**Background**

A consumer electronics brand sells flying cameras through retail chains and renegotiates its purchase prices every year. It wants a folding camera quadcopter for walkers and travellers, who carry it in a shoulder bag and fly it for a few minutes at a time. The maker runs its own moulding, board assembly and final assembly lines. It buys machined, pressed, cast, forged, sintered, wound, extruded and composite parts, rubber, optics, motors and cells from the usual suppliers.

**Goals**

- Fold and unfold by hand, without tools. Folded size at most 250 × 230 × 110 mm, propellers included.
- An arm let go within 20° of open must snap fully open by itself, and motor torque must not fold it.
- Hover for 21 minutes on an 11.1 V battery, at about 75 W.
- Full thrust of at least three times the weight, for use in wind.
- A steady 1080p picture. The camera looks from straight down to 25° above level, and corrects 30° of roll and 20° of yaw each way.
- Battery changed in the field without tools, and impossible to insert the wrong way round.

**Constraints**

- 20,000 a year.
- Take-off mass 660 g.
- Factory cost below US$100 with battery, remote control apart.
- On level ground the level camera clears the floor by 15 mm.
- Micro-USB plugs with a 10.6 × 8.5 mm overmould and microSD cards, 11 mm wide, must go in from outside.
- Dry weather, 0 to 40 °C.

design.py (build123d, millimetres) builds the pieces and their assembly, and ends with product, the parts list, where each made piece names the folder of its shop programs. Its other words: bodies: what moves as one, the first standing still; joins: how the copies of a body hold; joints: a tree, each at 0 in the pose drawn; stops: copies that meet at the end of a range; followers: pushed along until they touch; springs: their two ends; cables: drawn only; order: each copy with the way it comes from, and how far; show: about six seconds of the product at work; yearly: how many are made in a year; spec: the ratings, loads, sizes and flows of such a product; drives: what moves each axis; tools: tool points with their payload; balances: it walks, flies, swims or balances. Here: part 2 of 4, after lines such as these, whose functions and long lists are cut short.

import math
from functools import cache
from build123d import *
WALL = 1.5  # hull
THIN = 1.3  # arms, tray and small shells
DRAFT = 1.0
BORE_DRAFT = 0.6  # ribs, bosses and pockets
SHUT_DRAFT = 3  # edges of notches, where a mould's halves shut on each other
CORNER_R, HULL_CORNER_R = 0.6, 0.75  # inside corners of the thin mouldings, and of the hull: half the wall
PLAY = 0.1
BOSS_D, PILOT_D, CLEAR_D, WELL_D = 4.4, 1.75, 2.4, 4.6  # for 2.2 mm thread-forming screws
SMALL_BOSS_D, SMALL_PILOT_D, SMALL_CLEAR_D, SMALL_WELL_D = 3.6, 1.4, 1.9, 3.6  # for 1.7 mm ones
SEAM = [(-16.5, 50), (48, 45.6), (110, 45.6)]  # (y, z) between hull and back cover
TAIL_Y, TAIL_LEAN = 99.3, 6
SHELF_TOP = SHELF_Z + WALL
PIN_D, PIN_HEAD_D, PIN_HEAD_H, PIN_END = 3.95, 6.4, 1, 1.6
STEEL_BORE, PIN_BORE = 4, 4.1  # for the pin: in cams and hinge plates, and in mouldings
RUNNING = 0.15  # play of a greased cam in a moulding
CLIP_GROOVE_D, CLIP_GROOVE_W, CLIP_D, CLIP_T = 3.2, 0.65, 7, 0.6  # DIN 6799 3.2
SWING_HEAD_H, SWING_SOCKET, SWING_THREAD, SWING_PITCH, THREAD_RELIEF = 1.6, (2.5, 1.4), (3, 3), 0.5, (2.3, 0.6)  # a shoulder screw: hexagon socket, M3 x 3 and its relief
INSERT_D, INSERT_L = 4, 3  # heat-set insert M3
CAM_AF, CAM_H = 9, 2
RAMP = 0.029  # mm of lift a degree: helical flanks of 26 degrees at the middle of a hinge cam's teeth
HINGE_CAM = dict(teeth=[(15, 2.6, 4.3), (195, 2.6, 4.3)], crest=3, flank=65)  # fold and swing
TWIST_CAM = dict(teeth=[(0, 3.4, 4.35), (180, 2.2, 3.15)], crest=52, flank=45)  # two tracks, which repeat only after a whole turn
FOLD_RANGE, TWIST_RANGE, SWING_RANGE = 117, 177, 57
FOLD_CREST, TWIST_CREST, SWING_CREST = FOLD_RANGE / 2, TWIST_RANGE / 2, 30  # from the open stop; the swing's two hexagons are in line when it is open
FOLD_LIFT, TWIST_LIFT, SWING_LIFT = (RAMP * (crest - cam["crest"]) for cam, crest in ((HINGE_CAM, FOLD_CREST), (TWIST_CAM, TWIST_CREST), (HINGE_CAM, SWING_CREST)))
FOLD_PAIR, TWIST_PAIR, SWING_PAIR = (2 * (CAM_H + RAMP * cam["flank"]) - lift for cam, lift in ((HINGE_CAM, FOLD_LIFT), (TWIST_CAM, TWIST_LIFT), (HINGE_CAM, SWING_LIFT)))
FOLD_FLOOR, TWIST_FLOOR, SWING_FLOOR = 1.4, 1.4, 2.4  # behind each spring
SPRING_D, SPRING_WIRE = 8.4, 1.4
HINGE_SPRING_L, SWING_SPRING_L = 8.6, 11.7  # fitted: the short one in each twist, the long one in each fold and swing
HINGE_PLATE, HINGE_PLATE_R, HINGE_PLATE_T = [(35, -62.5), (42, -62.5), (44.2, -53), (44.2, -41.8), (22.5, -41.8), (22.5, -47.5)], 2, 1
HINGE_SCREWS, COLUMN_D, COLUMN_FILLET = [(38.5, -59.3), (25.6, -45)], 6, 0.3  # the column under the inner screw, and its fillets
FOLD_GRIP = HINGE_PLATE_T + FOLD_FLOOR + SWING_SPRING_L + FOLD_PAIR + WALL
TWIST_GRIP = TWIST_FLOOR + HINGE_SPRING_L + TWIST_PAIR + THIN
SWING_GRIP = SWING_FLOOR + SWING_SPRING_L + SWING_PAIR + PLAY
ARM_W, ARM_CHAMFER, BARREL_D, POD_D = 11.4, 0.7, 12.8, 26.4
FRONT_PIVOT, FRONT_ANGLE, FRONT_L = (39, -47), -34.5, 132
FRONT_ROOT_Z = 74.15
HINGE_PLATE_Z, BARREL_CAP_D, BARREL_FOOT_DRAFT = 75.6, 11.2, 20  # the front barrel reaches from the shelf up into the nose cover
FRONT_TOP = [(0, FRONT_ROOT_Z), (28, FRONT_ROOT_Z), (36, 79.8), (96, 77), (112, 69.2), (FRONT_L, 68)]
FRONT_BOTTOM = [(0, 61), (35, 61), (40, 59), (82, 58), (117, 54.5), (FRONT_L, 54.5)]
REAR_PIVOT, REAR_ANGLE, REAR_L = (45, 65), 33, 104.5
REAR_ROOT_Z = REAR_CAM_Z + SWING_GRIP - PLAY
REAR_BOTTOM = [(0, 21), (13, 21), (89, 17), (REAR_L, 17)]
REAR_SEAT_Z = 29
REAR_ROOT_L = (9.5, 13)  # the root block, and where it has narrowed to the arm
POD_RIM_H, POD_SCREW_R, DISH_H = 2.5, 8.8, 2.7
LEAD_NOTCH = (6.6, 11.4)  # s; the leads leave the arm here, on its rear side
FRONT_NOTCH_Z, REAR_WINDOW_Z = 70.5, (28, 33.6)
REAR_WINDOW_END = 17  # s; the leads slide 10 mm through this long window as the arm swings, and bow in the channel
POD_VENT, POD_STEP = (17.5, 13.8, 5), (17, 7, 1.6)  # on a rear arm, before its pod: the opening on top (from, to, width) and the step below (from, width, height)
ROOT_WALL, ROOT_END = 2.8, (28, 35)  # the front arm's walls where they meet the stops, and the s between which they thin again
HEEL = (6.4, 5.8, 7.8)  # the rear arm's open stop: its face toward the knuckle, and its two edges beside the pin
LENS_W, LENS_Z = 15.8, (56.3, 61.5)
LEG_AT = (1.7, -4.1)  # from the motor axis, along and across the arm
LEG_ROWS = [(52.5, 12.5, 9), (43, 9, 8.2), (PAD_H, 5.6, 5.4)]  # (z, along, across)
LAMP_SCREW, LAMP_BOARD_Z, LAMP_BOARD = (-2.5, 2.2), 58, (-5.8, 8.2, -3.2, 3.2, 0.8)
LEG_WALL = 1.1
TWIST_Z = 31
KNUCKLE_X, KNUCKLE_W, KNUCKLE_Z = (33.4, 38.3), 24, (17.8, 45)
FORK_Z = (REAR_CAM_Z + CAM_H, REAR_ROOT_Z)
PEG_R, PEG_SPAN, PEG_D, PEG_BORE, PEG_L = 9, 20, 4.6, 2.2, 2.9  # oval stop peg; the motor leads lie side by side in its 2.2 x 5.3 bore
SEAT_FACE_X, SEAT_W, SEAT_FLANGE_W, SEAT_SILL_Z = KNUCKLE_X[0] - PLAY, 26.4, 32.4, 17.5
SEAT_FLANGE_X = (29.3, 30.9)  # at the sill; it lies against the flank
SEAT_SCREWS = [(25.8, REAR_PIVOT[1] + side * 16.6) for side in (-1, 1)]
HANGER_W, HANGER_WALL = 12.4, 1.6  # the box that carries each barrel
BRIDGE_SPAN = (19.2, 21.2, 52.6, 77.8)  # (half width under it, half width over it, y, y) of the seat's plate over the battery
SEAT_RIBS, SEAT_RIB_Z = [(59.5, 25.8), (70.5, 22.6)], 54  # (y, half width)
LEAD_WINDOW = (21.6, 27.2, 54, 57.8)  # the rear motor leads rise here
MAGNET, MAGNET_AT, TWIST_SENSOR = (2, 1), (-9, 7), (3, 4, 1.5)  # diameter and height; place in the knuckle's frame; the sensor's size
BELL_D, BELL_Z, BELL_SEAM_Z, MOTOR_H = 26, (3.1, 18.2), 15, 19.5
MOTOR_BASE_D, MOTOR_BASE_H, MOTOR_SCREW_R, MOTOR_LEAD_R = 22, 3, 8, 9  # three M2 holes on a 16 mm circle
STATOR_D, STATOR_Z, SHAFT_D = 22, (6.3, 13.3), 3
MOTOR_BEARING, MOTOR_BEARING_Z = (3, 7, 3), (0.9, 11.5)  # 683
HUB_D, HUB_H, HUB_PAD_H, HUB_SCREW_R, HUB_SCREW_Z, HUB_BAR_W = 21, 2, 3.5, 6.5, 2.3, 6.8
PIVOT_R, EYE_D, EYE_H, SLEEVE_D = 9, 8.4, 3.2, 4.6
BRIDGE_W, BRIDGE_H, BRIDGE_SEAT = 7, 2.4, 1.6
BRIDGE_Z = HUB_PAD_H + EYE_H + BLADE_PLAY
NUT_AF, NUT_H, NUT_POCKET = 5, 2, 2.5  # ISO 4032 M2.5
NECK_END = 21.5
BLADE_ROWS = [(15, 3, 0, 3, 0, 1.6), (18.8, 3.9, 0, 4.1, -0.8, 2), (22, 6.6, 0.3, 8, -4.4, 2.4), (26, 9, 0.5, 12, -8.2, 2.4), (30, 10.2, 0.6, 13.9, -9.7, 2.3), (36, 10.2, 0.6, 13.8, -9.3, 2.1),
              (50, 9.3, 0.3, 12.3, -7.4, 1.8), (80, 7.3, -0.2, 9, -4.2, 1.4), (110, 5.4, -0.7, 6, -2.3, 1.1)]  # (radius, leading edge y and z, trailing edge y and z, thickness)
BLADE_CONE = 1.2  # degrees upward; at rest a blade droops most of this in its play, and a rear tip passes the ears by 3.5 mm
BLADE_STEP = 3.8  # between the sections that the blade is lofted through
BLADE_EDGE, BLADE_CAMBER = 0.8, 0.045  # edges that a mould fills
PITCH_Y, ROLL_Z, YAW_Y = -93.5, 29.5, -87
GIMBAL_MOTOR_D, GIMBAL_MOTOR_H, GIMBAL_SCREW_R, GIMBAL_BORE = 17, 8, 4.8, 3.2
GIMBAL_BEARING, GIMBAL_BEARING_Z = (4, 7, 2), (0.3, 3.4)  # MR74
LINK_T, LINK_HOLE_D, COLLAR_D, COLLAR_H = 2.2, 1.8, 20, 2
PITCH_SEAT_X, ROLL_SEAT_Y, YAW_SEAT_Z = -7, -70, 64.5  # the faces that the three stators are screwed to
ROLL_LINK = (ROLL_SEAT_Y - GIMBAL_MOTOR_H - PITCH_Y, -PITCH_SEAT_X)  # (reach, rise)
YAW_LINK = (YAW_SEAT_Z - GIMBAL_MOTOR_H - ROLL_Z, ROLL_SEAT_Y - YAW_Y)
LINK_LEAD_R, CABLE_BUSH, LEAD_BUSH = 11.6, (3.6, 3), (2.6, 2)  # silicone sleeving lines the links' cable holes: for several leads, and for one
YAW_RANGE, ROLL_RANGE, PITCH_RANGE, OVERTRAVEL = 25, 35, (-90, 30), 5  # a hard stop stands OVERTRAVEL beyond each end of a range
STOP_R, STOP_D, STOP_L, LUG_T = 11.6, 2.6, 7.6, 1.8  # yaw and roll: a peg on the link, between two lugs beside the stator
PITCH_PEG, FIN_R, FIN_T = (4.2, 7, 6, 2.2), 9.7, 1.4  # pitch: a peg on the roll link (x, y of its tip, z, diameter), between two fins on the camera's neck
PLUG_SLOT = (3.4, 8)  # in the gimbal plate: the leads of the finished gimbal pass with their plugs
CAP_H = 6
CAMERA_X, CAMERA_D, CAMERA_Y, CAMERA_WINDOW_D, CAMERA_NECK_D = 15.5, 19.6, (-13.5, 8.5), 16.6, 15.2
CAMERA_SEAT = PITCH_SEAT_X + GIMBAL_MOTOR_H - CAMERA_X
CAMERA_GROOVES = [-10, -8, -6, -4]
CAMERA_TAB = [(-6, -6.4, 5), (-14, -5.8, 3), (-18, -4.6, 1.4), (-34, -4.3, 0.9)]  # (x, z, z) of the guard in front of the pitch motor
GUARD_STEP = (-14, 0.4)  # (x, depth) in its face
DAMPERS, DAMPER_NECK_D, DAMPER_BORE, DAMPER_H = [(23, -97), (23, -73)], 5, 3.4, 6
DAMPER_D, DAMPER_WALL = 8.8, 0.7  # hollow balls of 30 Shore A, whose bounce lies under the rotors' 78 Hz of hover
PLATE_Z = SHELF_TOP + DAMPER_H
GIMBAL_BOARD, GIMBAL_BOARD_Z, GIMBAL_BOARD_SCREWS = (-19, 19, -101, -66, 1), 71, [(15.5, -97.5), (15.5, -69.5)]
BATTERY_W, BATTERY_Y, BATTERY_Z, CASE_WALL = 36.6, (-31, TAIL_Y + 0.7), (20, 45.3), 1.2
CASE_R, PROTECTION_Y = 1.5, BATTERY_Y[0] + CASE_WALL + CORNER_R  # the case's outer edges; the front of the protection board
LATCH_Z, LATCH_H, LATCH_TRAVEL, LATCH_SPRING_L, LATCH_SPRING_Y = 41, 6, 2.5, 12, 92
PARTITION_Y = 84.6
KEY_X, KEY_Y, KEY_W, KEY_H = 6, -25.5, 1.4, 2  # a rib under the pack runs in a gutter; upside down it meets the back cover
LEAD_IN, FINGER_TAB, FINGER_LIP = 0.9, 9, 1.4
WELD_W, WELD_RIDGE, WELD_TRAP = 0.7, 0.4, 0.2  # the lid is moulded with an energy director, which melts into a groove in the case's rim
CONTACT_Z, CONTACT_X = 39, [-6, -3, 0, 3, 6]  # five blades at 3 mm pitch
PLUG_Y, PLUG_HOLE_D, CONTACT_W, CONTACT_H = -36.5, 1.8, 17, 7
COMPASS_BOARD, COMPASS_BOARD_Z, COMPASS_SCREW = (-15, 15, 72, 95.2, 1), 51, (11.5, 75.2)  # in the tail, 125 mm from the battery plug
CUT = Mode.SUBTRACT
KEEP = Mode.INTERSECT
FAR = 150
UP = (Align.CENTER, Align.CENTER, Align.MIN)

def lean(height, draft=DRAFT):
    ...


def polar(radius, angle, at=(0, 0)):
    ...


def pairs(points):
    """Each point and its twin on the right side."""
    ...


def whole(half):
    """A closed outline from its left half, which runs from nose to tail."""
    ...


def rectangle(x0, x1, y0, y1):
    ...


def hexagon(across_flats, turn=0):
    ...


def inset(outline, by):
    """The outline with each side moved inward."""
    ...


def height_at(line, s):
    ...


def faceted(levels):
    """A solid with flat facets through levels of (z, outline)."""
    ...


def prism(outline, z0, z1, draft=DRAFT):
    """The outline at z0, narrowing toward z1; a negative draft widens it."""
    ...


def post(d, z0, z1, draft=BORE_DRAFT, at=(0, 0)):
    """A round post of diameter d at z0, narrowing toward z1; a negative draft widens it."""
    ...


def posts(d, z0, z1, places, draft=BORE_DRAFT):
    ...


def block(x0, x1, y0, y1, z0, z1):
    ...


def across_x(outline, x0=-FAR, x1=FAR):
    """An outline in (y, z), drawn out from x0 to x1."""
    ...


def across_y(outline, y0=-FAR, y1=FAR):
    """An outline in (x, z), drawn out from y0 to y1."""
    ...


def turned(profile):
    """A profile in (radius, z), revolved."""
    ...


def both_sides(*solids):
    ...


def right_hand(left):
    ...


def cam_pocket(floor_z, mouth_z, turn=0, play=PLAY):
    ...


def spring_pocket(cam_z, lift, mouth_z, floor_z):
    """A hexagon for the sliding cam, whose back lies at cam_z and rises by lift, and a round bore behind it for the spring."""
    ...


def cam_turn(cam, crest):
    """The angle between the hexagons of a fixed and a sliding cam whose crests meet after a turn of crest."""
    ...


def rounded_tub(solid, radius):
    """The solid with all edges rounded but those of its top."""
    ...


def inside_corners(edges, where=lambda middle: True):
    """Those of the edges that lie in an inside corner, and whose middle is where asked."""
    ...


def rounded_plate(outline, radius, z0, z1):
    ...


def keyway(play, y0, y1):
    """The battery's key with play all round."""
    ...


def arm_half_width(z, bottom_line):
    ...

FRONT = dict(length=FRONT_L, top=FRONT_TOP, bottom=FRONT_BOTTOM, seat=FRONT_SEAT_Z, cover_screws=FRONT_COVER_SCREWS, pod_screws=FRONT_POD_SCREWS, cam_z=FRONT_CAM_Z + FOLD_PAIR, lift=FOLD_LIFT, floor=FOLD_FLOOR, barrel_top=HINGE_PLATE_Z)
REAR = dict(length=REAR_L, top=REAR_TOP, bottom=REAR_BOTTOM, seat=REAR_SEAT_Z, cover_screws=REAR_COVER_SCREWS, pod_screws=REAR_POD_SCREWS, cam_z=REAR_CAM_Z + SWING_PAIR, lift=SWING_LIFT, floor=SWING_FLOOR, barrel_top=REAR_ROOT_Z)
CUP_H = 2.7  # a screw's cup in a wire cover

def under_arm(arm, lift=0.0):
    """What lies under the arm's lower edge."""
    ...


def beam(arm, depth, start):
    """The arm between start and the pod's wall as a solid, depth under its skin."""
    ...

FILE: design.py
def arm_room(arm, depth):
    """The channel and the pod's hollow, open below."""
    foot_z, centre = arm["bottom"][-1][1], (arm["length"], 0)
    w, ceiling = ARM_W / 2 - depth + lean(1), arm["seat"] - depth * WALL / THIN
    with BuildPart() as room:
        add(prism(rectangle(arm["length"] - POD_D / 2 - 3, arm["length"], -w, w), foot_z - 1, ceiling))
        add(post(POD_D - 2 * depth + 2 * lean(1), foot_z - 1, ceiling, DRAFT, centre))
        fillet(room.faces().sort_by(Axis.Z)[-1].edges(), CORNER_R)
        add(beam(arm, depth, LEAD_NOTCH[0] - THIN + depth))
    return room.part


def root_channel(start, end, w):
    """Plan of a front arm's channel, w to each side, which narrows between the root's thick walls."""
    narrow = w - ROOT_WALL + THIN
    return [(s, side * t) for side in (1, -1) for s, t in [(start, narrow), (ROOT_END[0], narrow), (ROOT_END[1], w), (end, w)][::side]]


def lead_notch(arm, reach=8):
    """Open below in a front arm; a window in a rear arm, whose wall runs on under it."""
    if arm is REAR:
        (low, high), start, c = REAR_WINDOW_Z, LEAD_NOTCH[0] + 0.2, 0.6
        return across_y([(start, low), (REAR_WINDOW_END - c, low), (REAR_WINDOW_END, low + c), (REAR_WINDOW_END, high - c), (REAR_WINDOW_END - c, high), (start, high)], 2, reach)
    return prism(rectangle(LEAD_NOTCH[0] + 0.7, LEAD_NOTCH[1], 1.5, reach), FRONT_NOTCH_Z, arm["bottom"][0][1] - 1, -SHUT_DRAFT)


def lens_notch(grow=0.0, reach=POD_D):
    w = LENS_W / 2 + grow
    return prism(rectangle(FRONT_L + 5, FRONT_L + reach, -w, w), FRONT_BOTTOM[-1][1] - 1, LENS_Z[1] + grow, SHUT_DRAFT)


def motor_screws(arm):
    return [polar(MOTOR_SCREW_R, angle, (arm["length"], 0)) for angle in (0, 120, 240)]


def cover_screws(arm):
    """(s, across, z of the cup's top) for the screws of the wire cover, then for those under the pod."""
    return ([(s, 0, height_at(arm["bottom"], s) + CUP_H) for s in arm["cover_screws"]],
            [(*polar(POD_SCREW_R, angle, (arm["length"], 0)), arm["bottom"][-1][1] + 1) for angle in arm["pod_screws"]])


def arm_shell(arm, root, *barrel_ends):
    """What both kinds of arm share: a channel, open below, from the hinge barrel to the motor pod."""
    foot_z, root_z, seat, centre = arm["bottom"][-1][1], arm["barrel_top"], arm["seat"], (arm["length"], 0)
    along, in_pod = cover_screws(arm)
    with BuildPart() as shell:
        add(beam(arm, 0, 0 if arm is FRONT else 5))
        add(root)
        add(post(POD_D, foot_z, seat + POD_RIM_H, DRAFT, centre))
        add(under_arm(arm), mode=CUT)
        for end in barrel_ends:
            add(end)
        add(arm_room(arm, THIN), mode=CUT)
        add(lead_notch(arm), mode=CUT)
        add(rounded_tub(post(MOTOR_BASE_D + 2 * CORNER_R, seat, seat + 5, -DRAFT, centre), CORNER_R), mode=CUT)  # motor seat
        add(posts(2.2, seat - WALL, seat, motor_screws(arm), 0), mode=CUT)
        add([post(6, seat - WALL, seat, 0, centre), post(4.8, seat - WALL, seat + CORNER_R, 0, (arm["length"] - MOTOR_LEAD_R + 0.2, 0))], mode=CUT)  # shaft relief, lead hole
        for s, t, z in along + in_pod:
            add(post(SMALL_BOSS_D, z, seat - 1, -BORE_DRAFT, (s, t)) if t else post(SMALL_BOSS_D, z, 90, -BORE_DRAFT, (s, t)) & beam(arm, THIN / 2, 5))
            add(post(SMALL_PILOT_D, z, z + 6, BORE_DRAFT, (s, t)), mode=CUT)
        add(spring_pocket(arm["cam_z"], arm["lift"], arm["bottom"][0][1] - 1, root_z - arm["floor"]), mode=CUT)
        add(post(PIN_BORE, root_z - arm["floor"], root_z, 0), mode=CUT)
    return shell.part


def root_room():
    """The channel in a front arm's root, between thick walls and under a roof that thickens over the lead notch."""
    foot_z, (narrow_end, wide_start) = FRONT_BOTTOM[-1][1], ROOT_END
    roof = [(0, FRONT_NOTCH_Z), (LEAD_NOTCH[1] + 1, FRONT_NOTCH_Z), (20, FRONT_ROOT_Z - WALL), (narrow_end + 1, FRONT_ROOT_Z - WALL), (wide_start + 2, FRONT_TOP[2][1])]
    with BuildPart() as room:
        add(prism(root_channel(LEAD_NOTCH[0], FAR, arm_half_width(foot_z, FRONT_BOTTOM) - THIN), foot_z, 90))
        add(across_y([(0, foot_z), *roof, (roof[-1][0], foot_z)]), mode=KEEP)
        fillet([e for e in room.edges() if (e @ 0).Y * (e @ 1).Y > 0 and min((e @ 0).Z, (e @ 1).Z) > foot_z + 1], CORNER_R)
    return room.part


@cache
def make_front_arm_left():
    foot_z, low = FRONT_BOTTOM[-1][1], FRONT_BOTTOM[0][1]
    collar, cap = post(BARREL_D, low, SHELF_TOP + RUNNING, BARREL_FOOT_DRAFT), post(BARREL_CAP_D, FRONT_ROOT_Z, HINGE_PLATE_Z, DRAFT)
    with BuildPart() as arm:
        add(arm_shell(FRONT, post(BARREL_D, low, FRONT_ROOT_Z, DRAFT), collar, cap))
        brow = post(POD_D + 1.2, foot_z, LENS_Z[1] + 1.6, DRAFT, (FRONT_L, 0)) - post(POD_D - 1, foot_z, 70, DRAFT, (FRONT_L, 0))
        add(brow & prism(rectangle(FRONT_L, FRONT_L + POD_D, -LENS_W / 2 - 1.1, LENS_W / 2 + 1.1), foot_z, 70))  # frame round the lamp
        add(lens_notch(PLAY), mode=CUT)
        walls = (beam(FRONT, THIN / 2, 5.5) & block(0, ROOT_END[1] + 1, -FAR, FAR, 0, FAR)) - under_arm(FRONT)
        add(walls - root_room() - lead_notch(FRONT))
    return arm.part


def make_front_arm_right():
    return right_hand(make_front_arm_left())


def heel_point(ahead, aside):
    """From the swing pin of an open rear arm: toward the knuckle, and toward the nose."""
    return polar(aside, 270 - REAR_ANGLE, polar(ahead, 180 - REAR_ANGLE))


@cache
def make_rear_arm_left():
    r, foot_z = BARREL_D / 2, REAR_BOTTOM[0][1]
    face, near, far = HEEL
    heel = [heel_point(face, near), heel_point(face, far), polar(1.3, -90, heel_point(face, far)), heel_point(face - 2.4, far), heel_point(0.6, r - 0.4), (0, 0), heel_point(r - 1.2, 3.2)]
    with BuildPart() as root:
        add(post(BARREL_D, foot_z, REAR_ROOT_Z, DRAFT))
        add(prism([(0, -r), (REAR_ROOT_L[0], -r), (REAR_ROOT_L[1], 1.2 - r), (REAR_ROOT_L[1], r - 1.2), (REAR_ROOT_L[0], r), (0, r)], foot_z, REAR_ROOT_Z))
        add(prism(heel, foot_z, REAR_ROOT_Z))
    with BuildPart() as arm:
        add(arm_shell(REAR, root.part))
        add(prism(rectangle(REAR_L - POD_VENT[0], REAR_L - POD_VENT[1], -POD_VENT[2] / 2, POD_VENT[2] / 2), REAR_SEAT_Z - 2, REAR_SEAT_Z + 3, 0), mode=CUT)
    return arm.part


def make_rear_arm_right():
    return right_hand(make_rear_arm_left())


def dish(arm, depth):
    """The shallow cap under a motor pod, depth under its skin."""
    z, r = arm["bottom"][-1][1], POD_D / 2 - 1.3 * depth
    return Pos(arm["length"], 0) * turned([(0, z - DISH_H + depth), (r - 2.4 + depth, z - DISH_H + depth), (r - 0.02, z - 0.7), (r, z + depth), (0, z + depth)])


def screw_cups(screws, depth):
    """Cups that sink the heads, with their wells and holes."""
    cups = [post(SMALL_WELL_D + 2, z, z - depth, 0, (s, t)) for s, t, z in screws]
    wells = [post(SMALL_WELL_D, z - 1.2, z - 6, -BORE_DRAFT, (s, t)) for s, t, z in screws]
    return cups, wells + [post(SMALL_CLEAR_D, z - 1.2, z, 0, (s, t)) for s, t, z in screws]


def wire_strip(arm, end):
    start, w = LEAD_NOTCH[0] + 1.2, arm_half_width(arm["bottom"][0][1], arm["bottom"]) - THIN - PLAY
    cups, wells = screw_cups(cover_screws(arm)[0], CUP_H - 0.6)
    with BuildPart() as strip:
        add(under_arm(arm, 1.2) - under_arm(arm))
        add(prism(root_channel(start, end, w) if arm is FRONT else rectangle(start, end, -w, w), 0, FAR, 0), mode=KEEP)
        add(cups)
        add(wells, mode=CUT)
    return strip.part


def pod_cap(arm):
    cups, wells = screw_cups(cover_screws(arm)[1], 3)
    with BuildPart() as cap:
        add(dish(arm, 0))
        add(dish(arm, 1.2), mode=CUT)
        add([cup & post(POD_D - 2 * THIN - 0.3, 0, FAR, 0, (arm["length"], 0)) - under_arm(arm, -1.8) for cup in cups])
        add(wells, mode=CUT)
    return cap.part


def make_front_wire_cover():  # glued along both edges, a wire cover closes its arm's channel against twisting
    with BuildPart() as cover:
        add(wire_strip(FRONT, FRONT_L - POD_D / 2 + 1))
    return cover.part


def make_rear_wire_cover():
    with BuildPart() as cover:
        add(wire_strip(REAR, REAR_L - POD_D / 2 + 1.4))
        add(pod_cap(REAR))
        add(prism(rectangle(REAR_L - POD_STEP[0], REAR_L - POD_D / 2 + 1.5, -POD_STEP[1] / 2, POD_STEP[1] / 2), REAR_BOTTOM[-1][1] + 0.4, REAR_BOTTOM[-1][1] - POD_STEP[2], 3))
    return cover.part


def leg_stem(depth):
    sections = []
    for k, (z, along, across) in enumerate(LEG_ROWS):
        with BuildSketch(Plane.XY.offset(z + depth * (1, 0, 1.5)[k])) as outline:
            with Locations((FRONT_L + LEG_AT[0], LEG_AT[1])):
                RectangleRounded(along - 2 * depth, across - 2 * depth, 2 - depth)
        sections.append(outline.sketch.wire())
    return Solid.make_loft(sections, ruled=True)


def lamp_arc(outer_d, inner_d, z0, z1):
    return post(outer_d, z0, z1, DRAFT, (FRONT_L, 0)) - post(inner_d, z0, z1, -DRAFT, (FRONT_L, 0))


@cache
def make_leg_left():
    z, lamp = FRONT_BOTTOM[-1][1], (FRONT_L + LAMP_SCREW[0], LAMP_SCREW[1])
    with BuildPart() as leg:
        add(pod_cap(FRONT))
        add(post(POD_D - 4.6, z - DISH_H + 1, z - 0.6, 0, (FRONT_L, 0)))  # a thicker floor carries the leg's side load
        add(screw_cups(cover_screws(FRONT)[1], 3)[1], mode=CUT)
        add(leg_stem(0))
        add([leg_stem(LEG_WALL), extrude(leg_stem(LEG_WALL).faces().sort_by(Axis.Z)[-1], 1, mode=Mode.PRIVATE)], mode=CUT)  # takes the strip antenna
        add(lamp_arc(POD_D, POD_D - 2.8, z, LENS_Z[0]) & lens_notch())  # sill under the lens
        add(post(SMALL_BOSS_D, LAMP_BOARD_Z, z - DISH_H + 1, -BORE_DRAFT, lamp))
        add(post(SMALL_PILOT_D, LAMP_BOARD_Z, LAMP_BOARD_Z - 5, BORE_DRAFT, lamp), mode=CUT)
    return leg.part


def make_leg_right():
    return right_hand(make_leg_left())


def make_lamp_lens():
    z0, z1 = LENS_Z
    w = LENS_W / 2 + 0.7
    with BuildPart() as lens:
        add(lamp_arc(POD_D + 1.2, POD_D - 3.6, z0, z1) & lens_notch())
        add(lamp_arc(POD_D - 2 * THIN - 0.25, POD_D - 4.9, z0, z1) & prism(rectangle(FRONT_L, FRONT_L + POD_D, -w, w), z0, z1))  # flange behind the pod's wall
    return lens.part


# ================================================================ hinges; a knuckle is drawn with z along the twist axis, outward, and y up
TWIST_FRAME = Location(Plane((0, REAR_PIVOT[1], TWIST_Z), x_dir=(0, 1, 0), z_dir=(1, 0, 0)))
TWIST_HEAD_X = KNUCKLE_X[1] - PIN_HEAD_H
TWIST_CAM_X = TWIST_HEAD_X - THIN
PEG_ANGLE = (TWIST_RANGE - 180) / 2
PEG_AT = polar(PEG_R * math.cos(math.radians(PEG_SPAN / 2)), PEG_ANGLE)


def peg(*levels):
    """An oval round the peg's middle, through levels of (z, width)."""
    with BuildPart() as oval:
        for z, width in levels:
            with BuildSketch(Plane.XY.offset(z)):
                with Locations(PEG_AT):
                    SlotCenterToCenter(2 * PEG_R * math.sin(math.radians(PEG_SPAN / 2)), width, rotation=90 + PEG_ANGLE)
        loft(ruled=True)
    return oval.part


def knuckle_plate():
    w, low, high, c = KNUCKLE_W / 2, KNUCKLE_Z[0] - TWIST_Z, KNUCKLE_Z[1] - TWIST_Z, 1
    return whole([(w - c, low), (w, low + c), (w, high - c), (w - c, high)])


def swing_holes():
    """The hexagon through the lower lug, which spring and cams go in by, and the insert's blind hole in the upper one; in the product's frame."""
    at = Location((*REAR_PIVOT, 0), REAR_ANGLE + cam_turn(HINGE_CAM, SWING_CREST))
    return [cam_pocket(FORK_Z[0] + 0.5, KNUCKLE_Z[0] - 1).moved(at), post(INSERT_D, FORK_Z[1] - 0.5, FORK_Z[1] + INSERT_L + 0.7, 0, REAR_PIVOT)]


@cache
def make_knuckle_left():
    (x0, x1), (px, py), (low, high) = KNUCKLE_X, REAR_PIVOT, KNUCKLE_Z
    side_view = [[(x1 - 1, FORK_Z[1]), (px + 7, FORK_Z[1] + 0.14), (px + 7, high - 4), (px + 4.2, high - 1.7), (px + 2.9, high - 0.7), (x1 - 1, high - 0.1)], [(x1 - 1, FORK_Z[0]), (px + 7, FORK_Z[0] - 0.14), (px + 7, low + 0.5), (x1 - 1, low + 0.1)]]
    plans = [[(x1 - 1, py - 10.8), (px + 1.5, py - 9.8), (px + 4.2, py - 6), (px + 4.2, py + 7), (px + 2, py + 9.8), (x1 - 1, py + 10.4)],
             [(x1 - 1, py - 10.4), (px + 3.2, py - 6.8), (px + 6.7, py - 2.8), (px + 6.7, py + 2.8), (px + 3.2, py + 7), (x1 - 1, py + 10.4)]]
    lugs = [across_y(side) & prism(plan, 0, 60, 0) for side, plan in zip(side_view, plans)]
    pad = lambda reach, z0, y0, y1: across_y([(x1 - 1, z0), *((px - reach + lean(z - REAR_BOTTOM[0][1]), z) for z in (z0, FORK_Z[1] + 0.5)), (x1 - 1, FORK_Z[1] + 0.5)], py + y0, py + y1)
    stops = [pad(HEEL[0], FORK_Z[0] - 0.5, -HEEL[2] - 0.6, 0.4 - HEEL[1]), pad(BARREL_D / 2, REAR_WINDOW_Z[1] + 1, 5, 9.4)]  # for the heel, and for the folded arm's side above its lead window
    local = TWIST_FRAME.inverse()
    with BuildPart() as knuckle:
        add(prism(knuckle_plate(), x0, x1))
        add(prism(inset(knuckle_plate(), 1.6), x0, x1 - 2), mode=CUT)
        add(post(BARREL_D, x0, x1 - 1, -DRAFT))
        add(peg((x0 - PEG_L, PEG_D), (x0, PEG_D)))
        add(block(4.5, KNUCKLE_W / 2 - 0.5, PEG_AT[1] - 4.2, PEG_AT[1] + 4.2, x0, x1 - 1))
        add(post(MAGNET[0] + 2, x0, x1 - 1, -BORE_DRAFT, MAGNET_AT) - post(MAGNET[0] + PLAY, x0 - 1, x0 + PLAY + MAGNET[1], 0, MAGNET_AT))  # cup for the magnet
        add([solid.moved(local) for solid in (*lugs, *stops)])
        add(cam_pocket(TWIST_CAM_X, x0 - 1, cam_turn(TWIST_CAM, TWIST_CREST)), mode=CUT)
        add([post(STEEL_BORE, x0, x1, 0), post(PIN_HEAD_D + 0.4, TWIST_HEAD_X, x1 + 0.1, -DRAFT)], mode=CUT)
        add(peg((x0 - PEG_L, PEG_BORE), (x1 - 1.6, PEG_BORE + 0.15), (x1 + 0.1, PEG_BORE + 1.2)), mode=CUT)  # bell mouth toward the arm
        add([hole.moved(local) for hole in swing_holes()], mode=CUT)
    return knuckle.part


def make_knuckle_right():
    return right_hand(make_knuckle_left())


def twist_holes():
    """Cam pocket, spring bore and pin hole of the left twist hinge."""
    floor, slack = TWIST_HEAD_X - TWIST_GRIP, 2 * PLAY
    over = PEG_SPAN / 2 - math.degrees(slack / PEG_R)
    with BuildPart() as slot:
        with BuildSketch(Plane.XY.offset(SEAT_FLANGE_X[1])):
            SlotArc(Edge.make_three_point_arc(*(polar(PEG_R, angle) for angle in (PEG_ANGLE + over, -90, PEG_ANGLE - over - TWIST_RANGE))), PEG_D + 2 * slack)
        extrude(amount=SEAT_FACE_X + 1 - SEAT_FLANGE_X[1])
    holes = [*spring_pocket(TWIST_CAM_X - TWIST_PAIR, TWIST_LIFT, SEAT_FACE_X + 1, floor + TWIST_FLOOR), post(PIN_BORE, floor - 0.5, floor + TWIST_FLOOR, 0), slot.part]
    return [hole.moved(TWIST_FRAME) for hole in holes]


def seat_hollows():
    """What is open from above on the left: the hanger's box and the two screw wells."""
    y, w, top = REAR_PIVOT[1], HANGER_W / 2 - HANGER_WALL, SEAT_RIB_Z
    box = rectangle(TWIST_HEAD_X - TWIST_GRIP + TWIST_FLOOR, SEAT_FACE_X - 2.2, y - w, y + w)
    return [rounded_tub(prism(box, TWIST_Z + HANGER_W / 2, top, -BORE_DRAFT), CORNER_R), *posts(WELL_D, SEAT_SILL_Z + THIN, top, SEAT_SCREWS, -BORE_DRAFT)]


def make_twist_seat():
    y, low, top, (x0, x1), floor = REAR_PIVOT[1], SEAT_SILL_Z, SEAM[-1][1], SEAT_FLANGE_X, TWIST_HEAD_X - TWIST_GRIP
    (under, over, front, rear), r = BRIDGE_SPAN, HANGER_W / 2

    def flank(z):
        """Plan of a face with its two rims and flanges."""
        out, inward = lean(z - low), lean(z - low, BORE_DRAFT)
        w, rim, tip = SEAT_W / 2 + lean(z - low, SHUT_DRAFT), SEAT_W / 2 - THIN - inward, SEAT_FLANGE_W / 2 + inward
        half = [(SEAT_FACE_X, w), (x1 + out, w), (x1 + out, tip), (x0 - inward, tip), (x0 - inward, rim), (SEAT_FACE_X - 1.6 - inward, rim)]
        return z, [(x, y + v) for x, v in half] + [(x, y - v) for x, v in reversed(half)]

    hanger = lambda z: (z, rectangle(floor - 1, SEAT_FACE_X - 1, y - r - lean(z - TWIST_Z, BORE_DRAFT), y + r + lean(z - TWIST_Z, BORE_DRAFT)))
    clip_face = [(floor - lean(z - low, BORE_DRAFT) + lean(TWIST_Z + CLIP_D / 2 - low, BORE_DRAFT), z) for z in (low, top)]
    (wx, wy0), (_, wy1) = SEAT_SCREWS
    with BuildPart() as side:
        add([faceted([hanger(TWIST_Z), hanger(top)]), post(HANGER_W, floor - 1, SEAT_FACE_X - 1, 0).moved(TWIST_FRAME)])
        add(across_y([(0, low), *clip_face, (0, top)]), mode=CUT)
        add(faceted([flank(low), flank(top)]))
        add(prism([(under, front), (wx - 2.5, wy0), (x1, wy0 + 1), (x1, y - 12.5), (x1 + 1.5, y - 12.5), (x1 + 1.5, y + 12.5), (x1, y + 12.5), (x1, wy1 - 1), (wx - 2.5, wy1), (under, rear)], top, top - WALL, BORE_DRAFT))
        fillet(inside_corners(side.edges(), lambda at: abs(at.Y - y) < SEAT_W / 2 - THIN), CORNER_R)  # round the hanger and behind the face
        add(posts(WELL_D + 2.2, low, top, SEAT_SCREWS, -BORE_DRAFT))
        add([prism(rectangle(wx, x0 + 0.5, v - 0.7, v + 0.7), low, top, -BORE_DRAFT) for v in (wy0 + 1.6, wy1 - 1.6)])  # webs from the wells to the flanges
    with BuildPart() as bridge:
        add(prism(rectangle(-over, over, front, rear), top, top + 1.4))
        add([prism(rectangle(-reach, reach, v - 0.85, v + 0.85), top, SEAT_RIB_Z) for v, reach in SEAT_RIBS])
        fillet(inside_corners(bridge.edges().filter_by(Axis.X)), CORNER_R)
    with BuildPart() as seat:
        add([*both_sides(side.part), bridge.part])
        add(posts(SMALL_BOSS_D, COMPASS_BOARD_Z, top + 1, pairs([COMPASS_SCREW]), -BORE_DRAFT))
        add(posts(SMALL_PILOT_D, COMPASS_BOARD_Z, COMPASS_BOARD_Z - 4.6, pairs([COMPASS_SCREW])), mode=CUT)
        add(both_sides(*seat_hollows(), *posts(CLEAR_D, low, low + THIN, SEAT_SCREWS, 0), rounded_plate(rectangle(*LEAD_WINDOW), 1.2, top - WALL, top)), mode=CUT)
        add(both_sides(*twist_holes()), mode=CUT)
    return seat.part


def make_hinge_plate():
    with BuildPart() as plate:
        add(rounded_plate(HINGE_PLATE, HINGE_PLATE_R, 0, HINGE_PLATE_T))
        add([post(STEEL_BORE, 0, HINGE_PLATE_T, 0, FRONT_PIVOT), *posts(CLEAR_D, 0, HINGE_PLATE_T, HINGE_SCREWS, 0)], mode=CUT)
    return plate.part


def face_cam(teeth, crest, flank):
    """A hexagon with teeth on its face; each has a flat crest between two helical flanks."""
    def section(inner, outer, angle):
        height = RAMP * min(flank, crest / 2 + flank - abs(angle))
        return Wire.make_polygon([(*polar(r, turn + angle), z) for r, z in ((inner, CAM_H / 2), (outer, CAM_H / 2), (outer, CAM_H + height), (inner, CAM_H + height))])

    with BuildPart() as cam:
        with BuildSketch():
            RegularPolygon(CAM_AF / math.sqrt(3), 6)
            Circle(STEEL_BORE / 2, mode=CUT)
        extrude(amount=CAM_H)
        ends = (-crest / 2 - flank - 3, -crest / 2, crest / 2, crest / 2 + flank + 3)
        for turn, inner, outer in teeth:
            for a, b in zip(ends, ends[1:]):
                add(Solid.make_loft([section(inner, outer, a + (b - a) * k / 6) for k in range(7)]))
    return cam.part


def make_hinge_cam():
    return face_cam(**HINGE_CAM)


def make_twist_cam():
    return face_cam(**TWIST_CAM)


def pin_profile(grip, head_h=PIN_HEAD_H, end=PIN_END, end_d=PIN_D):
    r, tip = PIN_D / 2, -grip - end
    shoulder = [(r, -grip), (end_d / 2, -grip)] * (end_d < PIN_D)
    return [(0, head_h), (PIN_HEAD_D / 2 - 0.3, head_h), (PIN_HEAD_D / 2, head_h - 0.3), (PIN_HEAD_D / 2, 0), (r, 0), *shoulder, (end_d / 2, tip + 0.4), (end_d / 2 - 0.3, tip), (0, tip)]


def clip_pin(grip):
    with BuildPart() as pin:
        add(turned(pin_profile(grip)))
        add(post(PIN_D + 1, -grip, -grip - CLIP_GROOVE_W, 0) - post(CLIP_GROOVE_D, 0, -FAR, 0), mode=CUT)
    return pin.part

def make_fold_pin():
    return clip_pin(FOLD_GRIP)


def make_twist_pin():
    return clip_pin(TWIST_GRIP)


def make_swing_pin():  # it draws the spring home and seats on the insert
    with BuildPart() as pin:
        add(turned(pin_profile(SWING_GRIP, SWING_HEAD_H, SWING_THREAD[1], SWING_THREAD[0])))
        add(post(PIN_D, -SWING_GRIP, -SWING_GRIP - THREAD_RELIEF[1], 0) - post(THREAD_RELIEF[0], 0, -FAR, 0), mode=CUT)
        add(prism(hexagon(SWING_SOCKET[0]), SWING_HEAD_H, SWING_HEAD_H - SWING_SOCKET[1], 0), mode=CUT)
    return pin.part


def tube(outer_d, inner_d, length):
    with BuildPart() as ring:
        Cylinder(outer_d / 2, length, align=UP)
        Cylinder(inner_d / 2, length, align=UP, mode=CUT)
    return ring.part


def make_hinge_spring():
    return tube(SPRING_D, SPRING_D - 2 * SPRING_WIRE, HINGE_SPRING_L)


def make_swing_spring():
    return tube(SPRING_D, SPRING_D - 2 * SPRING_WIRE, SWING_SPRING_L)


def make_twist_magnet():
    with BuildPart() as magnet:
        Cylinder(MAGNET[0] / 2, MAGNET[1], align=UP)
    return magnet.part


def make_twist_sensor():
    with BuildPart() as sensor:
        Box(*TWIST_SENSOR, align=UP)
    return sensor.part


# ================================================================ lift motor, bought: 12 slots, 14 poles, two ball bearings
def make_motor_base():
    bore, outside, width = MOTOR_BEARING
    top = MOTOR_BEARING_Z[1] + width
    with BuildPart() as base:
        Cylinder(MOTOR_BASE_D / 2, MOTOR_BASE_H, align=UP)
        Cylinder(outside / 2 + 1, top, align=UP)
        add([post(outside - 1, 0, top, 0), post(outside, 0, MOTOR_BEARING_Z[0] + width, 0), post(outside, MOTOR_BEARING_Z[1], top, 0)], mode=CUT)
        with PolarLocations(MOTOR_SCREW_R, 3):
            Cylinder(1, MOTOR_BASE_H, align=UP, mode=CUT)
        with PolarLocations(MOTOR_LEAD_R, 3, 60):  # windows for air and leads
            Box(5, 5, MOTOR_BASE_H, align=UP, mode=CUT)
    return base.part


def make_motor_stator():
    z0, z1 = STATOR_Z
    with BuildPart() as stator:
        with BuildSketch(Plane.XY.offset(z0)):
            Circle(STATOR_D / 2)
            Circle(STATOR_D / 2 - 0.8, mode=CUT)
            with PolarLocations(STATOR_D / 2, 12, 15):
                Rectangle(3, 1.2, mode=CUT)  # slots between the pole shoes
            Circle(6)
        extrude(amount=z1 - z0)
        with Locations((0, 0, (z0 + z1) / 2)):
            with PolarLocations(8.1, 12):
                Box(4.6, 2.8, z1 - z0 + 3)  # coils
        add(post(MOTOR_BEARING[1] + 2, 0, MOTOR_H, 0), mode=CUT)
    return stator.part


def make_motor_bell():
    r, (z0, z1) = BELL_D / 2, BELL_Z
    with BuildPart() as bell:
        seam = [(r, BELL_SEAM_Z - 0.2), (r - 0.2, BELL_SEAM_Z), (r, BELL_SEAM_Z + 0.2)]  # between the cap and the flux ring
        add(turned([(r - 0.8, z0), (r, z0), *seam, (r, z1 - 0.7), (r - 0.7, z1), (HUB_D / 2 - 1.5, MOTOR_H), (SHAFT_D / 2, MOTOR_H), (SHAFT_D / 2, MOTOR_H - 4),
                    (3, MOTOR_H - 4), (3.5, MOTOR_H - 2.8), (r - 0.8, MOTOR_H - 2.8)]))
        with BuildSketch(Plane.XY.offset(MOTOR_H - 3)):
            with PolarLocations(10.2, 6):
                SlotOverall(5.4, 2.6, rotation=90)  # cooling holes
            with Locations((0, HUB_SCREW_R), (0, -HUB_SCREW_R)):
                Circle(1)
        extrude(amount=3, mode=CUT)
    return bell.part


def make_motor_magnets():
    z0, z1 = STATOR_Z
    with BuildPart() as ring:
        add(post(BELL_D - 1.6, z0 - 0.5, z1 + 0.5, 0) - post(STATOR_D + 0.4, 0, MOTOR_H, 0))
        with PolarLocations(STATOR_D / 2, 14):
            Box(1.9, 0.8, 2 * MOTOR_H, mode=CUT)  # gaps between the poles
    return ring.part


def make_motor_shaft():
    top, r = MOTOR_H + BRIDGE_Z - 0.5, SHAFT_D / 2
    with BuildPart() as shaft:
        add(turned([(0, -0.4), (r, -0.4), (r, 0.3), (r + 0.9, 0.3), (r + 0.9, 0.8), (r, 0.8), (r, top - 0.3), (r - 0.3, top), (0, top)]))  # with its retaining clip
    return shaft.part


def ball_bearing(bore, outside, width):
    r0, r1 = bore / 2 + 0.02, outside / 2
    a, b, sunk = r0 + 0.3 * (r1 - r0), r1 - 0.3 * (r1 - r0), 0.1 * width
    with BuildPart() as bearing:
        add(turned([(r0, 0), (a, 0), (a, sunk), (b, sunk), (b, 0), (r1, 0), (r1, width), (b, width), (b, width - sunk), (a, width - sunk), (a, width), (r0, width)]))
    return bearing.part


def make_motor_bearing():
    return ball_bearing(*MOTOR_BEARING)


# ================================================================ propellers
PIVOTS = [(PIVOT_R, 0), (-PIVOT_R, 0)]
HUB_SCREWS = [(0, HUB_SCREW_R), (0, -HUB_SCREW_R)]


def make_hub():
    with BuildPart() as hub:
        add([post(HUB_D, 0, HUB_H, 3), *posts(EYE_D, 0, HUB_PAD_H, PIVOTS, DRAFT)])
        with BuildSketch(Plane.XY.offset(HUB_H)):
            SlotCenterToCenter(2 * HUB_SCREW_R, HUB_BAR_W, rotation=90)  # the folded blades stop against this bar
        extrude(amount=3, taper=BORE_DRAFT)
        add(post(SHAFT_D + 2.6, HUB_H, BRIDGE_Z, DRAFT))
        add(posts(4.2, HUB_SCREW_Z, BRIDGE_Z, HUB_SCREWS, -DRAFT) + posts(2.2, 0, HUB_SCREW_Z, HUB_SCREWS, 0), mode=CUT)
        add([post(SHAFT_D + PLAY, 0, BRIDGE_Z, 0), *posts(2.7, 0, HUB_PAD_H, PIVOTS, 0)], mode=CUT)
        with Locations(*PIVOTS):
            add(prism(hexagon(NUT_AF + PLAY, 30), 0, NUT_POCKET, 0), mode=CUT)
    return hub.part


def make_hub_bridge():
    with BuildPart() as bridge:
        with BuildSketch() as plan:
            Rectangle(2 * PIVOT_R, BRIDGE_W)
            with Locations(*PIVOTS):
                Circle(EYE_D / 2)
            fillet([v for v in plan.vertices() if abs(v.Y) > 1], 4)
        extrude(amount=BRIDGE_H)
        chamfer(bridge.faces().sort_by(Axis.Z)[-1].edges(), 0.4)
        add(post(2.6, BRIDGE_H, BRIDGE_H + 0.3, 50))  # pip in the middle
        add(posts(SLEEVE_D, 0, HUB_PAD_H - BRIDGE_Z, PIVOTS))  # the blades turn on these sleeves
        add(posts(5, BRIDGE_SEAT, BRIDGE_H, PIVOTS, 0) + posts(2.7, HUB_PAD_H - BRIDGE_Z, BRIDGE_H, PIVOTS, 0), mode=CUT)
    return bridge.part


def camber_line(row, shares):
    """Points of a blade section's middle line, from the leading edge (0) to the trailing edge (1)."""
    radius, lead_y, lead_z, trail_y, trail_z, _ = row
    rise = BLADE_CAMBER * (lead_y + trail_y) * min(1, max(0, radius - BLADE_ROWS[0][0]) / 15)
    return [Vector(radius - PIVOT_R, (lead_y + trail_y) * u - lead_y, lead_z + (trail_z - lead_z) * u + 4 * rise * u * (1 - u)) for u in shares]


def blade_sections():
    """The blade's rows at even steps, raised by its cone."""
    first, last = BLADE_ROWS[0][0], BLADE_ROWS[-1][0]
    radii = [first + k * BLADE_STEP for k in range(round((last - first) / BLADE_STEP) + 1)]
    return [(r, *(height_at([(row[0], row[k]) for row in BLADE_ROWS], r) + (k in (2, 4)) * lean(r - first, BLADE_CONE) for k in range(1, 6))) for r in radii]


@cache
def make_blade_cw():
    shares, fullness = (0, 0.08, 0.3, 0.55, 0.8, 1), (0, 0.6, 1, 0.85, 0.42, 0)
    sections = []
    for row in blade_sections():
        half = [Vector(0, 0, (BLADE_EDGE + (row[5] - BLADE_EDGE) * f) / 2) for f in fullness]
        upper, lower = ([p + h * side for p, h in zip(camber_line(row, shares), half)] for side in (1, -1))
        sections.append(Wire([Edge.make_spline(upper, parameters=list(shares)), Edge.make_line(upper[-1], lower[-1]), Edge.make_spline(lower, parameters=list(shares)), Edge.make_line(lower[0], upper[0])]))
    tip = BLADE_ROWS[-1][0] - PIVOT_R
    with BuildPart() as blade:
        add(Solid.make_loft(sections))
        add([prism([(tip - 1.5, y), (tip + 1, y - side * 2.5), (tip + 1, y + side), (tip - 1.5, y + side)], -6, 5, 0) for side, y in ((-1, -BLADE_ROWS[-1][1] - 0.3), (1, BLADE_ROWS[-1][3] + 0.3))], mode=CUT)
        with BuildSketch(Plane.XY.offset(-EYE_H / 2)):
            with Locations(((NECK_END - PIVOT_R - EYE_D / 2) / 2, 0)):
                SlotOverall(NECK_END - PIVOT_R + EYE_D / 2, EYE_D)
            Circle(SLEEVE_D / 2 + PLAY, mode=CUT)
        extrude(amount=EYE_H)
    return blade.part


def make_blade_ccw():
    return right_hand(make_blade_cw())


# ================================================================ gimbal
GIMBAL_SCREWS = [polar(GIMBAL_SCREW_R, angle) for angle in (0, 120, 240)]


def make_gimbal_motor_base():
    with BuildPart() as base:
        Cylinder(GIMBAL_MOTOR_D / 2, LINK_T, align=UP)
        Cylinder(GIMBAL_BEARING[1] / 2 + 0.4, GIMBAL_MOTOR_H - LINK_T - 0.3, align=UP)
        add([post(GIMBAL_BEARING[1], 0, GIMBAL_MOTOR_H, 0), *posts(1.6, 0, LINK_T, GIMBAL_SCREWS, 0)], mode=CUT)
    return base.part


def make_gimbal_motor_stator():
    with BuildPart() as stator:
        with BuildSketch(Plane.XY.offset(LINK_T + 0.4)):
            Circle(4.8)
            with PolarLocations(5.5, 9):
                Rectangle(2.4, 2.2)  # nine wound teeth
            Circle(GIMBAL_BEARING[1] / 2 + 0.4, mode=CUT)
        extrude(amount=GIMBAL_MOTOR_H - 2 * LINK_T - 0.8)
    return stator.part


def make_gimbal_motor_rotor():
    r, shaft, top = GIMBAL_MOTOR_D / 2, GIMBAL_BEARING[0] / 2, GIMBAL_MOTOR_H
    with BuildPart() as rotor:
        add(turned([(GIMBAL_BORE / 2, 0.2), (shaft, 0.2), (shaft, top - LINK_T), (r - 1.5, top - LINK_T), (r - 1.5, LINK_T + 0.4), (r, LINK_T + 0.4),
                    (r, top - 0.4), (r - 0.4, top), (GIMBAL_BORE / 2, top)]))  # bell with its magnet ring, on a hollow shaft
        add(posts(1.6, top - LINK_T, top, GIMBAL_SCREWS, 0), mode=CUT)
    return rotor.part


def make_gimbal_motor_bearing():
    return ball_bearing(*GIMBAL_BEARING)


def link_holes(reach, rise):
    """(mouth, direction) of a link's drilled screw holes: three for a stator on its foot, three for a rotor on its upright."""
    return ([((x, y, -LINK_T), (0, 0, 1)) for x, y in GIMBAL_SCREWS], [((reach, y, rise + z), (-1, 0, 0)) for z, y in GIMBAL_SCREWS])


def bush_places(reach, rise):
    """The mouths of a link's cable holes: in its upright, under its motor and beside it."""
    return [Location(Plane((reach, 0, rise), x_dir=(0, 0, 1), z_dir=(-1, 0, 0))), *(Pos(x, 0, -LINK_T) for x in (0, max(reach - 6, LINK_LEAD_R)))]


def make_cable_bush():
    return tube(*CABLE_BUSH, LINK_T)


def make_lead_bush():
    return tube(*LEAD_BUSH, LINK_T)


def link_bore(reach, rise):
    """The leads' way through the upright, into the hollow shaft."""
    return post(CABLE_BUSH[0] + PLAY, -1, LINK_T + 1, 1).moved(bush_places(reach, rise)[0])


def stop_lugs(middle, travel, inner_r, z0, z1, draft):
    """Two radial lugs that a stop peg meets, OVERTRAVEL beyond travel to each side of middle."""
    face = STOP_D / 2 - lean(STOP_L - 1, 1.5)
    return [prism(rectangle(inner_r, STOP_R + 1.4, side * face, side * (face + LUG_T)), z0, z1, draft).rotate(Axis.Z, middle + side * (travel + OVERTRAVEL)) for side in (1, -1)]


def link_casting(reach, rise):
    """An angle: the foot carries one motor's stator in a collar, the upright hangs on the rotor of the motor before it."""
    w, is_yaw = GIMBAL_MOTOR_D / 2, (reach, rise) == YAW_LINK
    stop_z = rise - STOP_R if is_yaw else rise + STOP_R
    along = lambda x, y, z, way: Location(Plane((x, y, z), z_dir=(way, 0, 0)))
    with BuildPart() as link:
        add(post(COLLAR_D, -LINK_T, COLLAR_H, 2))
        add(prism(rectangle(0, reach - 1, -w - 0.5, w + 0.5), -LINK_T, 0, 2))
        with BuildSketch(Plane.YZ.offset(reach - LINK_T)):
            Polygon((-w - 0.7, -LINK_T), (w + 0.7, -LINK_T), (w, rise), (-w, rise), align=None)
            with Locations((0, rise)):
                Circle(w)
            if not is_yaw:  # a tongue for the roll stop
                Polygon((-6.5, rise + 5), (6.5, rise + 5), (1.2, stop_z + 1.8), (-1.2, stop_z + 1.8), align=None)
        extrude(amount=LINK_T)
        fillet([e for e in link.edges().filter_by(Axis.Y) if abs(e.center().X - reach + LINK_T) + abs(e.center().Z) < 0.01], 1)
        add(post(STOP_D, 0, STOP_L, 1.5).moved(along(reach, 0, stop_z, 1)))  # stop peg
        if is_yaw:
            add(stop_lugs(-90, ROLL_RANGE, w, -LINK_T, COLLAR_H, 2))
        else:
            x, tip, z, d = PITCH_PEG
            add(post(d, 0, reach - LINK_T - tip, 1.5).moved(along(reach - LINK_T, z, rise + x, -1)))
            add(prism(rectangle(tip - 0.3, reach - 1, z - d / 2 - 0.2, z + d / 2 + 0.2), 0, COLLAR_H + 0.5, 2))  # a pad fills the die's shadow under this peg
        add(post(GIMBAL_MOTOR_D + 0.2, 0, COLLAR_H + 1, -4), mode=CUT)
        bushes = (CABLE_BUSH, CABLE_BUSH if is_yaw else LEAD_BUSH)
        add([post(d, 0, LINK_T + 1.2, -2).moved(at) for (d, _), at in zip(bushes, bush_places(reach, rise)[1:])], mode=CUT)
        add(link_bore(reach, rise), mode=CUT)
    return link.part


def link(reach, rise):
    with BuildPart() as drilled:
        add(link_casting(reach, rise))
        add([Solid.make_cylinder(LINK_HOLE_D / 2, LINK_T, Plane(mouth, z_dir=way)) for holes in link_holes(reach, rise) for mouth, way in holes], mode=CUT)
    return drilled.part


def make_roll_link():
    return link(*ROLL_LINK)


def make_yaw_link():
    return link(*YAW_LINK)


def cap_notch():
    """Where the leads leave the pitch cap."""
    return prism(rectangle(7, 12, -1.6, 1.6), 0, CAP_H - 1.4, 3)


def make_pitch_cap():
    with BuildPart() as cap:
        add(post(COLLAR_D - 0.6, 0, CAP_H, 2))
        chamfer(cap.faces().sort_by(Axis.Z)[-1].edges(), 0.6)
        add(post(COLLAR_D - 2.8, 0, CAP_H - 1.1, 2), mode=CUT)
        add(cap_notch(), mode=CUT)
    return cap.part


ALONG_LENS = Location(Plane((0, 0, 0), x_dir=(0, 0, 1), z_dir=(0, 1, 0)))
ALONG_NECK = Location(Plane((0, 0, 0), x_dir=(0, 1, 0), z_dir=(1, 0, 0)))


def camera_barrel(depth):
    r, (front, rear) = CAMERA_D / 2 - depth, CAMERA_Y
    return turned([(0, front + 1.1 * depth - 0.6), (r - 0.4, front + 1.1 * depth), (r, front + 1.1 * depth + 0.5), (r, rear - depth - 1.6), (r - 1.2, rear - depth - 0.5), (0, rear - depth + 0.3)]).moved(ALONG_LENS)


def camera_window():
    return post(CAMERA_WINDOW_D, CAMERA_Y[0] - 2, CAMERA_Y[0] + 2, 0).moved(ALONG_LENS)


def camera_shell():
    grooves = [(post(CAMERA_D + 2, y - 0.5, y + 0.5, 0) - post(CAMERA_D - 0.8, y - 1, y + 1, 0)).moved(ALONG_LENS) & block(-FAR, FAR, -FAR, FAR, 6, FAR) for y in CAMERA_GROOVES]
    with BuildPart() as shell:
        add(camera_barrel(0))
        add(camera_barrel(THIN), mode=CUT)
        add(camera_window(), mode=CUT)
        add(grooves, mode=CUT)  # cooling ribs
    return shell.part


def pitch_fins():
    """Two ribs on the neck, which meet the roll link's peg with their tips."""
    x, tip, z, d = PITCH_PEG
    down, up = (abs(angle) + OVERTRAVEL for angle in PITCH_RANGE)
    faces = (math.degrees(math.acos(tip / FIN_R)) + up, math.degrees(math.asin((z - d / 2 + 0.15) / FIN_R)) - down)
    return [prism(rectangle(6, FIN_R, 0, side * FIN_T), x - d / 2 - 0.5 - CAMERA_X, -3, -0.5).rotate(Axis.Z, angle).moved(ALONG_NECK) for side, angle in zip((1, -1), faces)]


def make_camera_housing():
    front, (step_x, step) = CAMERA_Y[0], GUARD_STEP
    outline = [(x, low) for x, low, _ in CAMERA_TAB] + [(x, high) for x, _, high in CAMERA_TAB[::-1]]
    plan = [(0, front + 0.1), (0, front + 3.3), (-35, front + 2.9), (-35, front + 0.5 + step), (step_x - step, front + 0.25 + step), (step_x, front + 0.25)]
    guard = across_y(outline) & prism(plan, -10, 10, 0)
    with BuildPart() as housing:
        add(camera_shell())
        add([solid - camera_barrel(0.8) - camera_window() for solid in (post(CAMERA_NECK_D, CAMERA_SEAT, 0, -DRAFT).moved(ALONG_NECK), guard, *pitch_fins())])
        add(post(CAMERA_NECK_D - 2.2, CAMERA_SEAT + LINK_T, 0, -DRAFT).moved(ALONG_NECK), mode=CUT)
        add([hole.moved(ALONG_NECK) for hole in (post(GIMBAL_BORE, CAMERA_SEAT, CAMERA_SEAT + LINK_T, 0), *posts(LINK_HOLE_D, CAMERA_SEAT, CAMERA_SEAT + LINK_T, GIMBAL_SCREWS, 0))], mode=CUT)
        split(bisect_by=Plane.YZ, keep=Keep.BOTTOM)
    return housing.part


def make_camera_cover():
    with BuildPart() as cover:
        add(camera_shell())
        split(bisect_by=Plane.YZ, keep=Keep.TOP)
    return cover.part


def make_camera_module():
    r, front = CAMERA_D / 2 - THIN - 0.05, CAMERA_Y[0]
    window = CAMERA_WINDOW_D / 2 - 0.05
    with BuildPart() as module:  # cover glass, M12 x 0.5 lens, holder and sensor board
        add(turned([(0, front + 0.3), (3, front + 0.5), (3.2, front + 0.9), (window - 1.4, front + 0.5), (window - 1.2, front + 0.1), (window, front + 0.1), (window, front + 2.4), (r, front + 2.4),
                    (r, front + 4), (6, front + 4), (6, 0), (7, 0), (7, 3), (r, 3), (r, 4.4), (0, 4.4)]).moved(ALONG_LENS))
    return module.part


def make_gimbal_plate():
    (x, y0), (_, y1) = DAMPERS
    centre, top, bosses = (0, YAW_Y), PLATE_Z + WALL, pairs(GIMBAL_BOARD_SCREWS)
    with BuildPart() as plate:
        with BuildSketch(Plane.XY.offset(PLATE_Z)):
            with Locations((0, (y0 + y1) / 2 + 0.5)):
                RectangleRounded(2 * x + 10, y1 - y0 + 11, 5)
        extrude(amount=WALL)
        add(post(GIMBAL_MOTOR_D + 1, YAW_SEAT_Z, PLATE_Z, -10, centre))
        add([lug.moved(Pos(*centre)) for lug in stop_lugs(90, YAW_RANGE, GIMBAL_MOTOR_D / 2 + 0.3, PLATE_Z, YAW_SEAT_Z - 2.2, BORE_DRAFT)])
        add(post(GIMBAL_MOTOR_D - 2, YAW_SEAT_Z + LINK_T, top, -10, centre), mode=CUT)
        with BuildSketch(Plane.XY.offset(YAW_SEAT_Z)):
            with Locations((0, YAW_Y + PLUG_SLOT[1] / 2)):
                SlotCenterToCenter(PLUG_SLOT[1], PLUG_SLOT[0], rotation=90)
        extrude(amount=top - YAW_SEAT_Z, mode=CUT)
        add(posts(SMALL_BOSS_D, GIMBAL_BOARD_Z, top, bosses, -BORE_DRAFT))
        add(posts(SMALL_PILOT_D, GIMBAL_BOARD_Z, PLATE_Z, bosses) + posts(DAMPER_NECK_D, PLATE_Z, top, pairs(DAMPERS), 0), mode=CUT)
        add(posts(LINK_HOLE_D, YAW_SEAT_Z, top, [polar(GIMBAL_SCREW_R, angle, centre) for angle in (270, 30, 150)], 0), mode=CUT)
    return plate.part


def make_damper():
    neck, half, bore, belly = DAMPER_NECK_D / 2, DAMPER_H / 2, DAMPER_BORE / 2, DAMPER_D / 2
    with BuildPart() as damper:
        with BuildSketch(Plane.XZ):
            with BuildLine():
                Polyline((3.3, half - 0.6), (3.3, half), (neck, half), (neck, half + WALL), (3.4, half + WALL), (2.6, half + WALL + 1.2), (bore, half + WALL + 1.2), (bore, half - 0.8), (2.6, half - 0.8))
                mirror(about=Plane.XZ)
                ThreePointArc((3.3, half - 0.6), (belly, 0), (3.3, 0.6 - half))
                ThreePointArc((2.6, half - 0.8), (belly - DAMPER_WALL, 0), (2.6, 0.8 - half))
            make_face()
        revolve(axis=Axis.Z)
    return damper.part


# ================================================================ battery and its bay
def case_body(depth, top):
    w, (y0, y1) = BATTERY_W / 2, BATTERY_Y
    outline = inset(rectangle(-w, w, y0, y1 - 0.5), depth - lean(depth))
    return prism(outline, BATTERY_Z[0] + depth, top, -DRAFT)


def case_notches(reach):
    """Open to the rim: for the contacts, the latches' hooks and their finger tabs."""
    top, sill = BATTERY_Z[1], LATCH_Z - LATCH_H / 2 - PLAY
    slot = lambda a, b, z: [(a, z), (b, z), (b + lean(top - z, SHUT_DRAFT), top), (a - lean(top - z, SHUT_DRAFT), top)]
    tab = LATCH_SPRING_L / 2
    return [across_y(slot(-CONTACT_W / 2 - PLAY, CONTACT_W / 2 + PLAY, CONTACT_Z - CONTACT_H / 2), BATTERY_Y[0] - reach, BATTERY_Y[0] + 1.5),
            *both_sides(across_x(slot(LATCH_SPRING_Y - 1.2, TAIL_Y - 1.7, sill), 16.9, 18 + reach), across_y(slot(tab - LATCH_TRAVEL, tab + 2, sill), TAIL_Y - 1.3, TAIL_Y + reach))]


def weld_seams(melted=True):
    """Along each stretch of the case's rim: the melt in its groove, or the ridge that it comes from."""
    z, (y0, y1), half = BATTERY_Z[1] - CASE_WALL, BATTERY_Y, WELD_W / 2
    middle = lean(z - BATTERY_Z[0]) - CASE_WALL / 2
    w, seam = BATTERY_W / 2 + middle, lambda at: rectangle(at - half, at + half, z - WELD_TRAP, z) if melted else [(at - half, z), (at + half, z), (at, z - WELD_RIDGE)]
    return both_sides(across_y(seam(w), y0 + 1.5, LATCH_SPRING_Y - 2.5), across_x(seam(y0 - middle), CONTACT_W / 2 + 2, w - 1.5), across_x(seam(y1 - 0.5 + middle), LATCH_SPRING_L / 2 + 3, w - 1.5))


def make_battery_case():
    low, top = BATTERY_Z[0], BATTERY_Z[1] - CASE_WALL
    partition = prism(rectangle(-BATTERY_W, BATTERY_W, PARTITION_Y - 0.3, PARTITION_Y + 1.3), low + 0.5, top + 2, BORE_DRAFT)  # between cells and latches
    with BuildPart() as case:
        add(rounded_tub(case_body(0, top), CASE_R))
        add(across_x([(BATTERY_Y[0] + LEAD_IN, low), (BATTERY_Y[0] - 1, low + LEAD_IN + 1), (BATTERY_Y[0] - 1, low)]), mode=CUT)
        add(keyway(0, KEY_Y, BATTERY_Y[1] - 0.5 - CASE_R - PLAY))
        add([rounded_tub(room, CORNER_R) for room in (case_body(CASE_WALL, top + 1) - partition).solids()], mode=CUT)
        add(case_notches(2) + weld_seams(), mode=CUT)
    return case.part
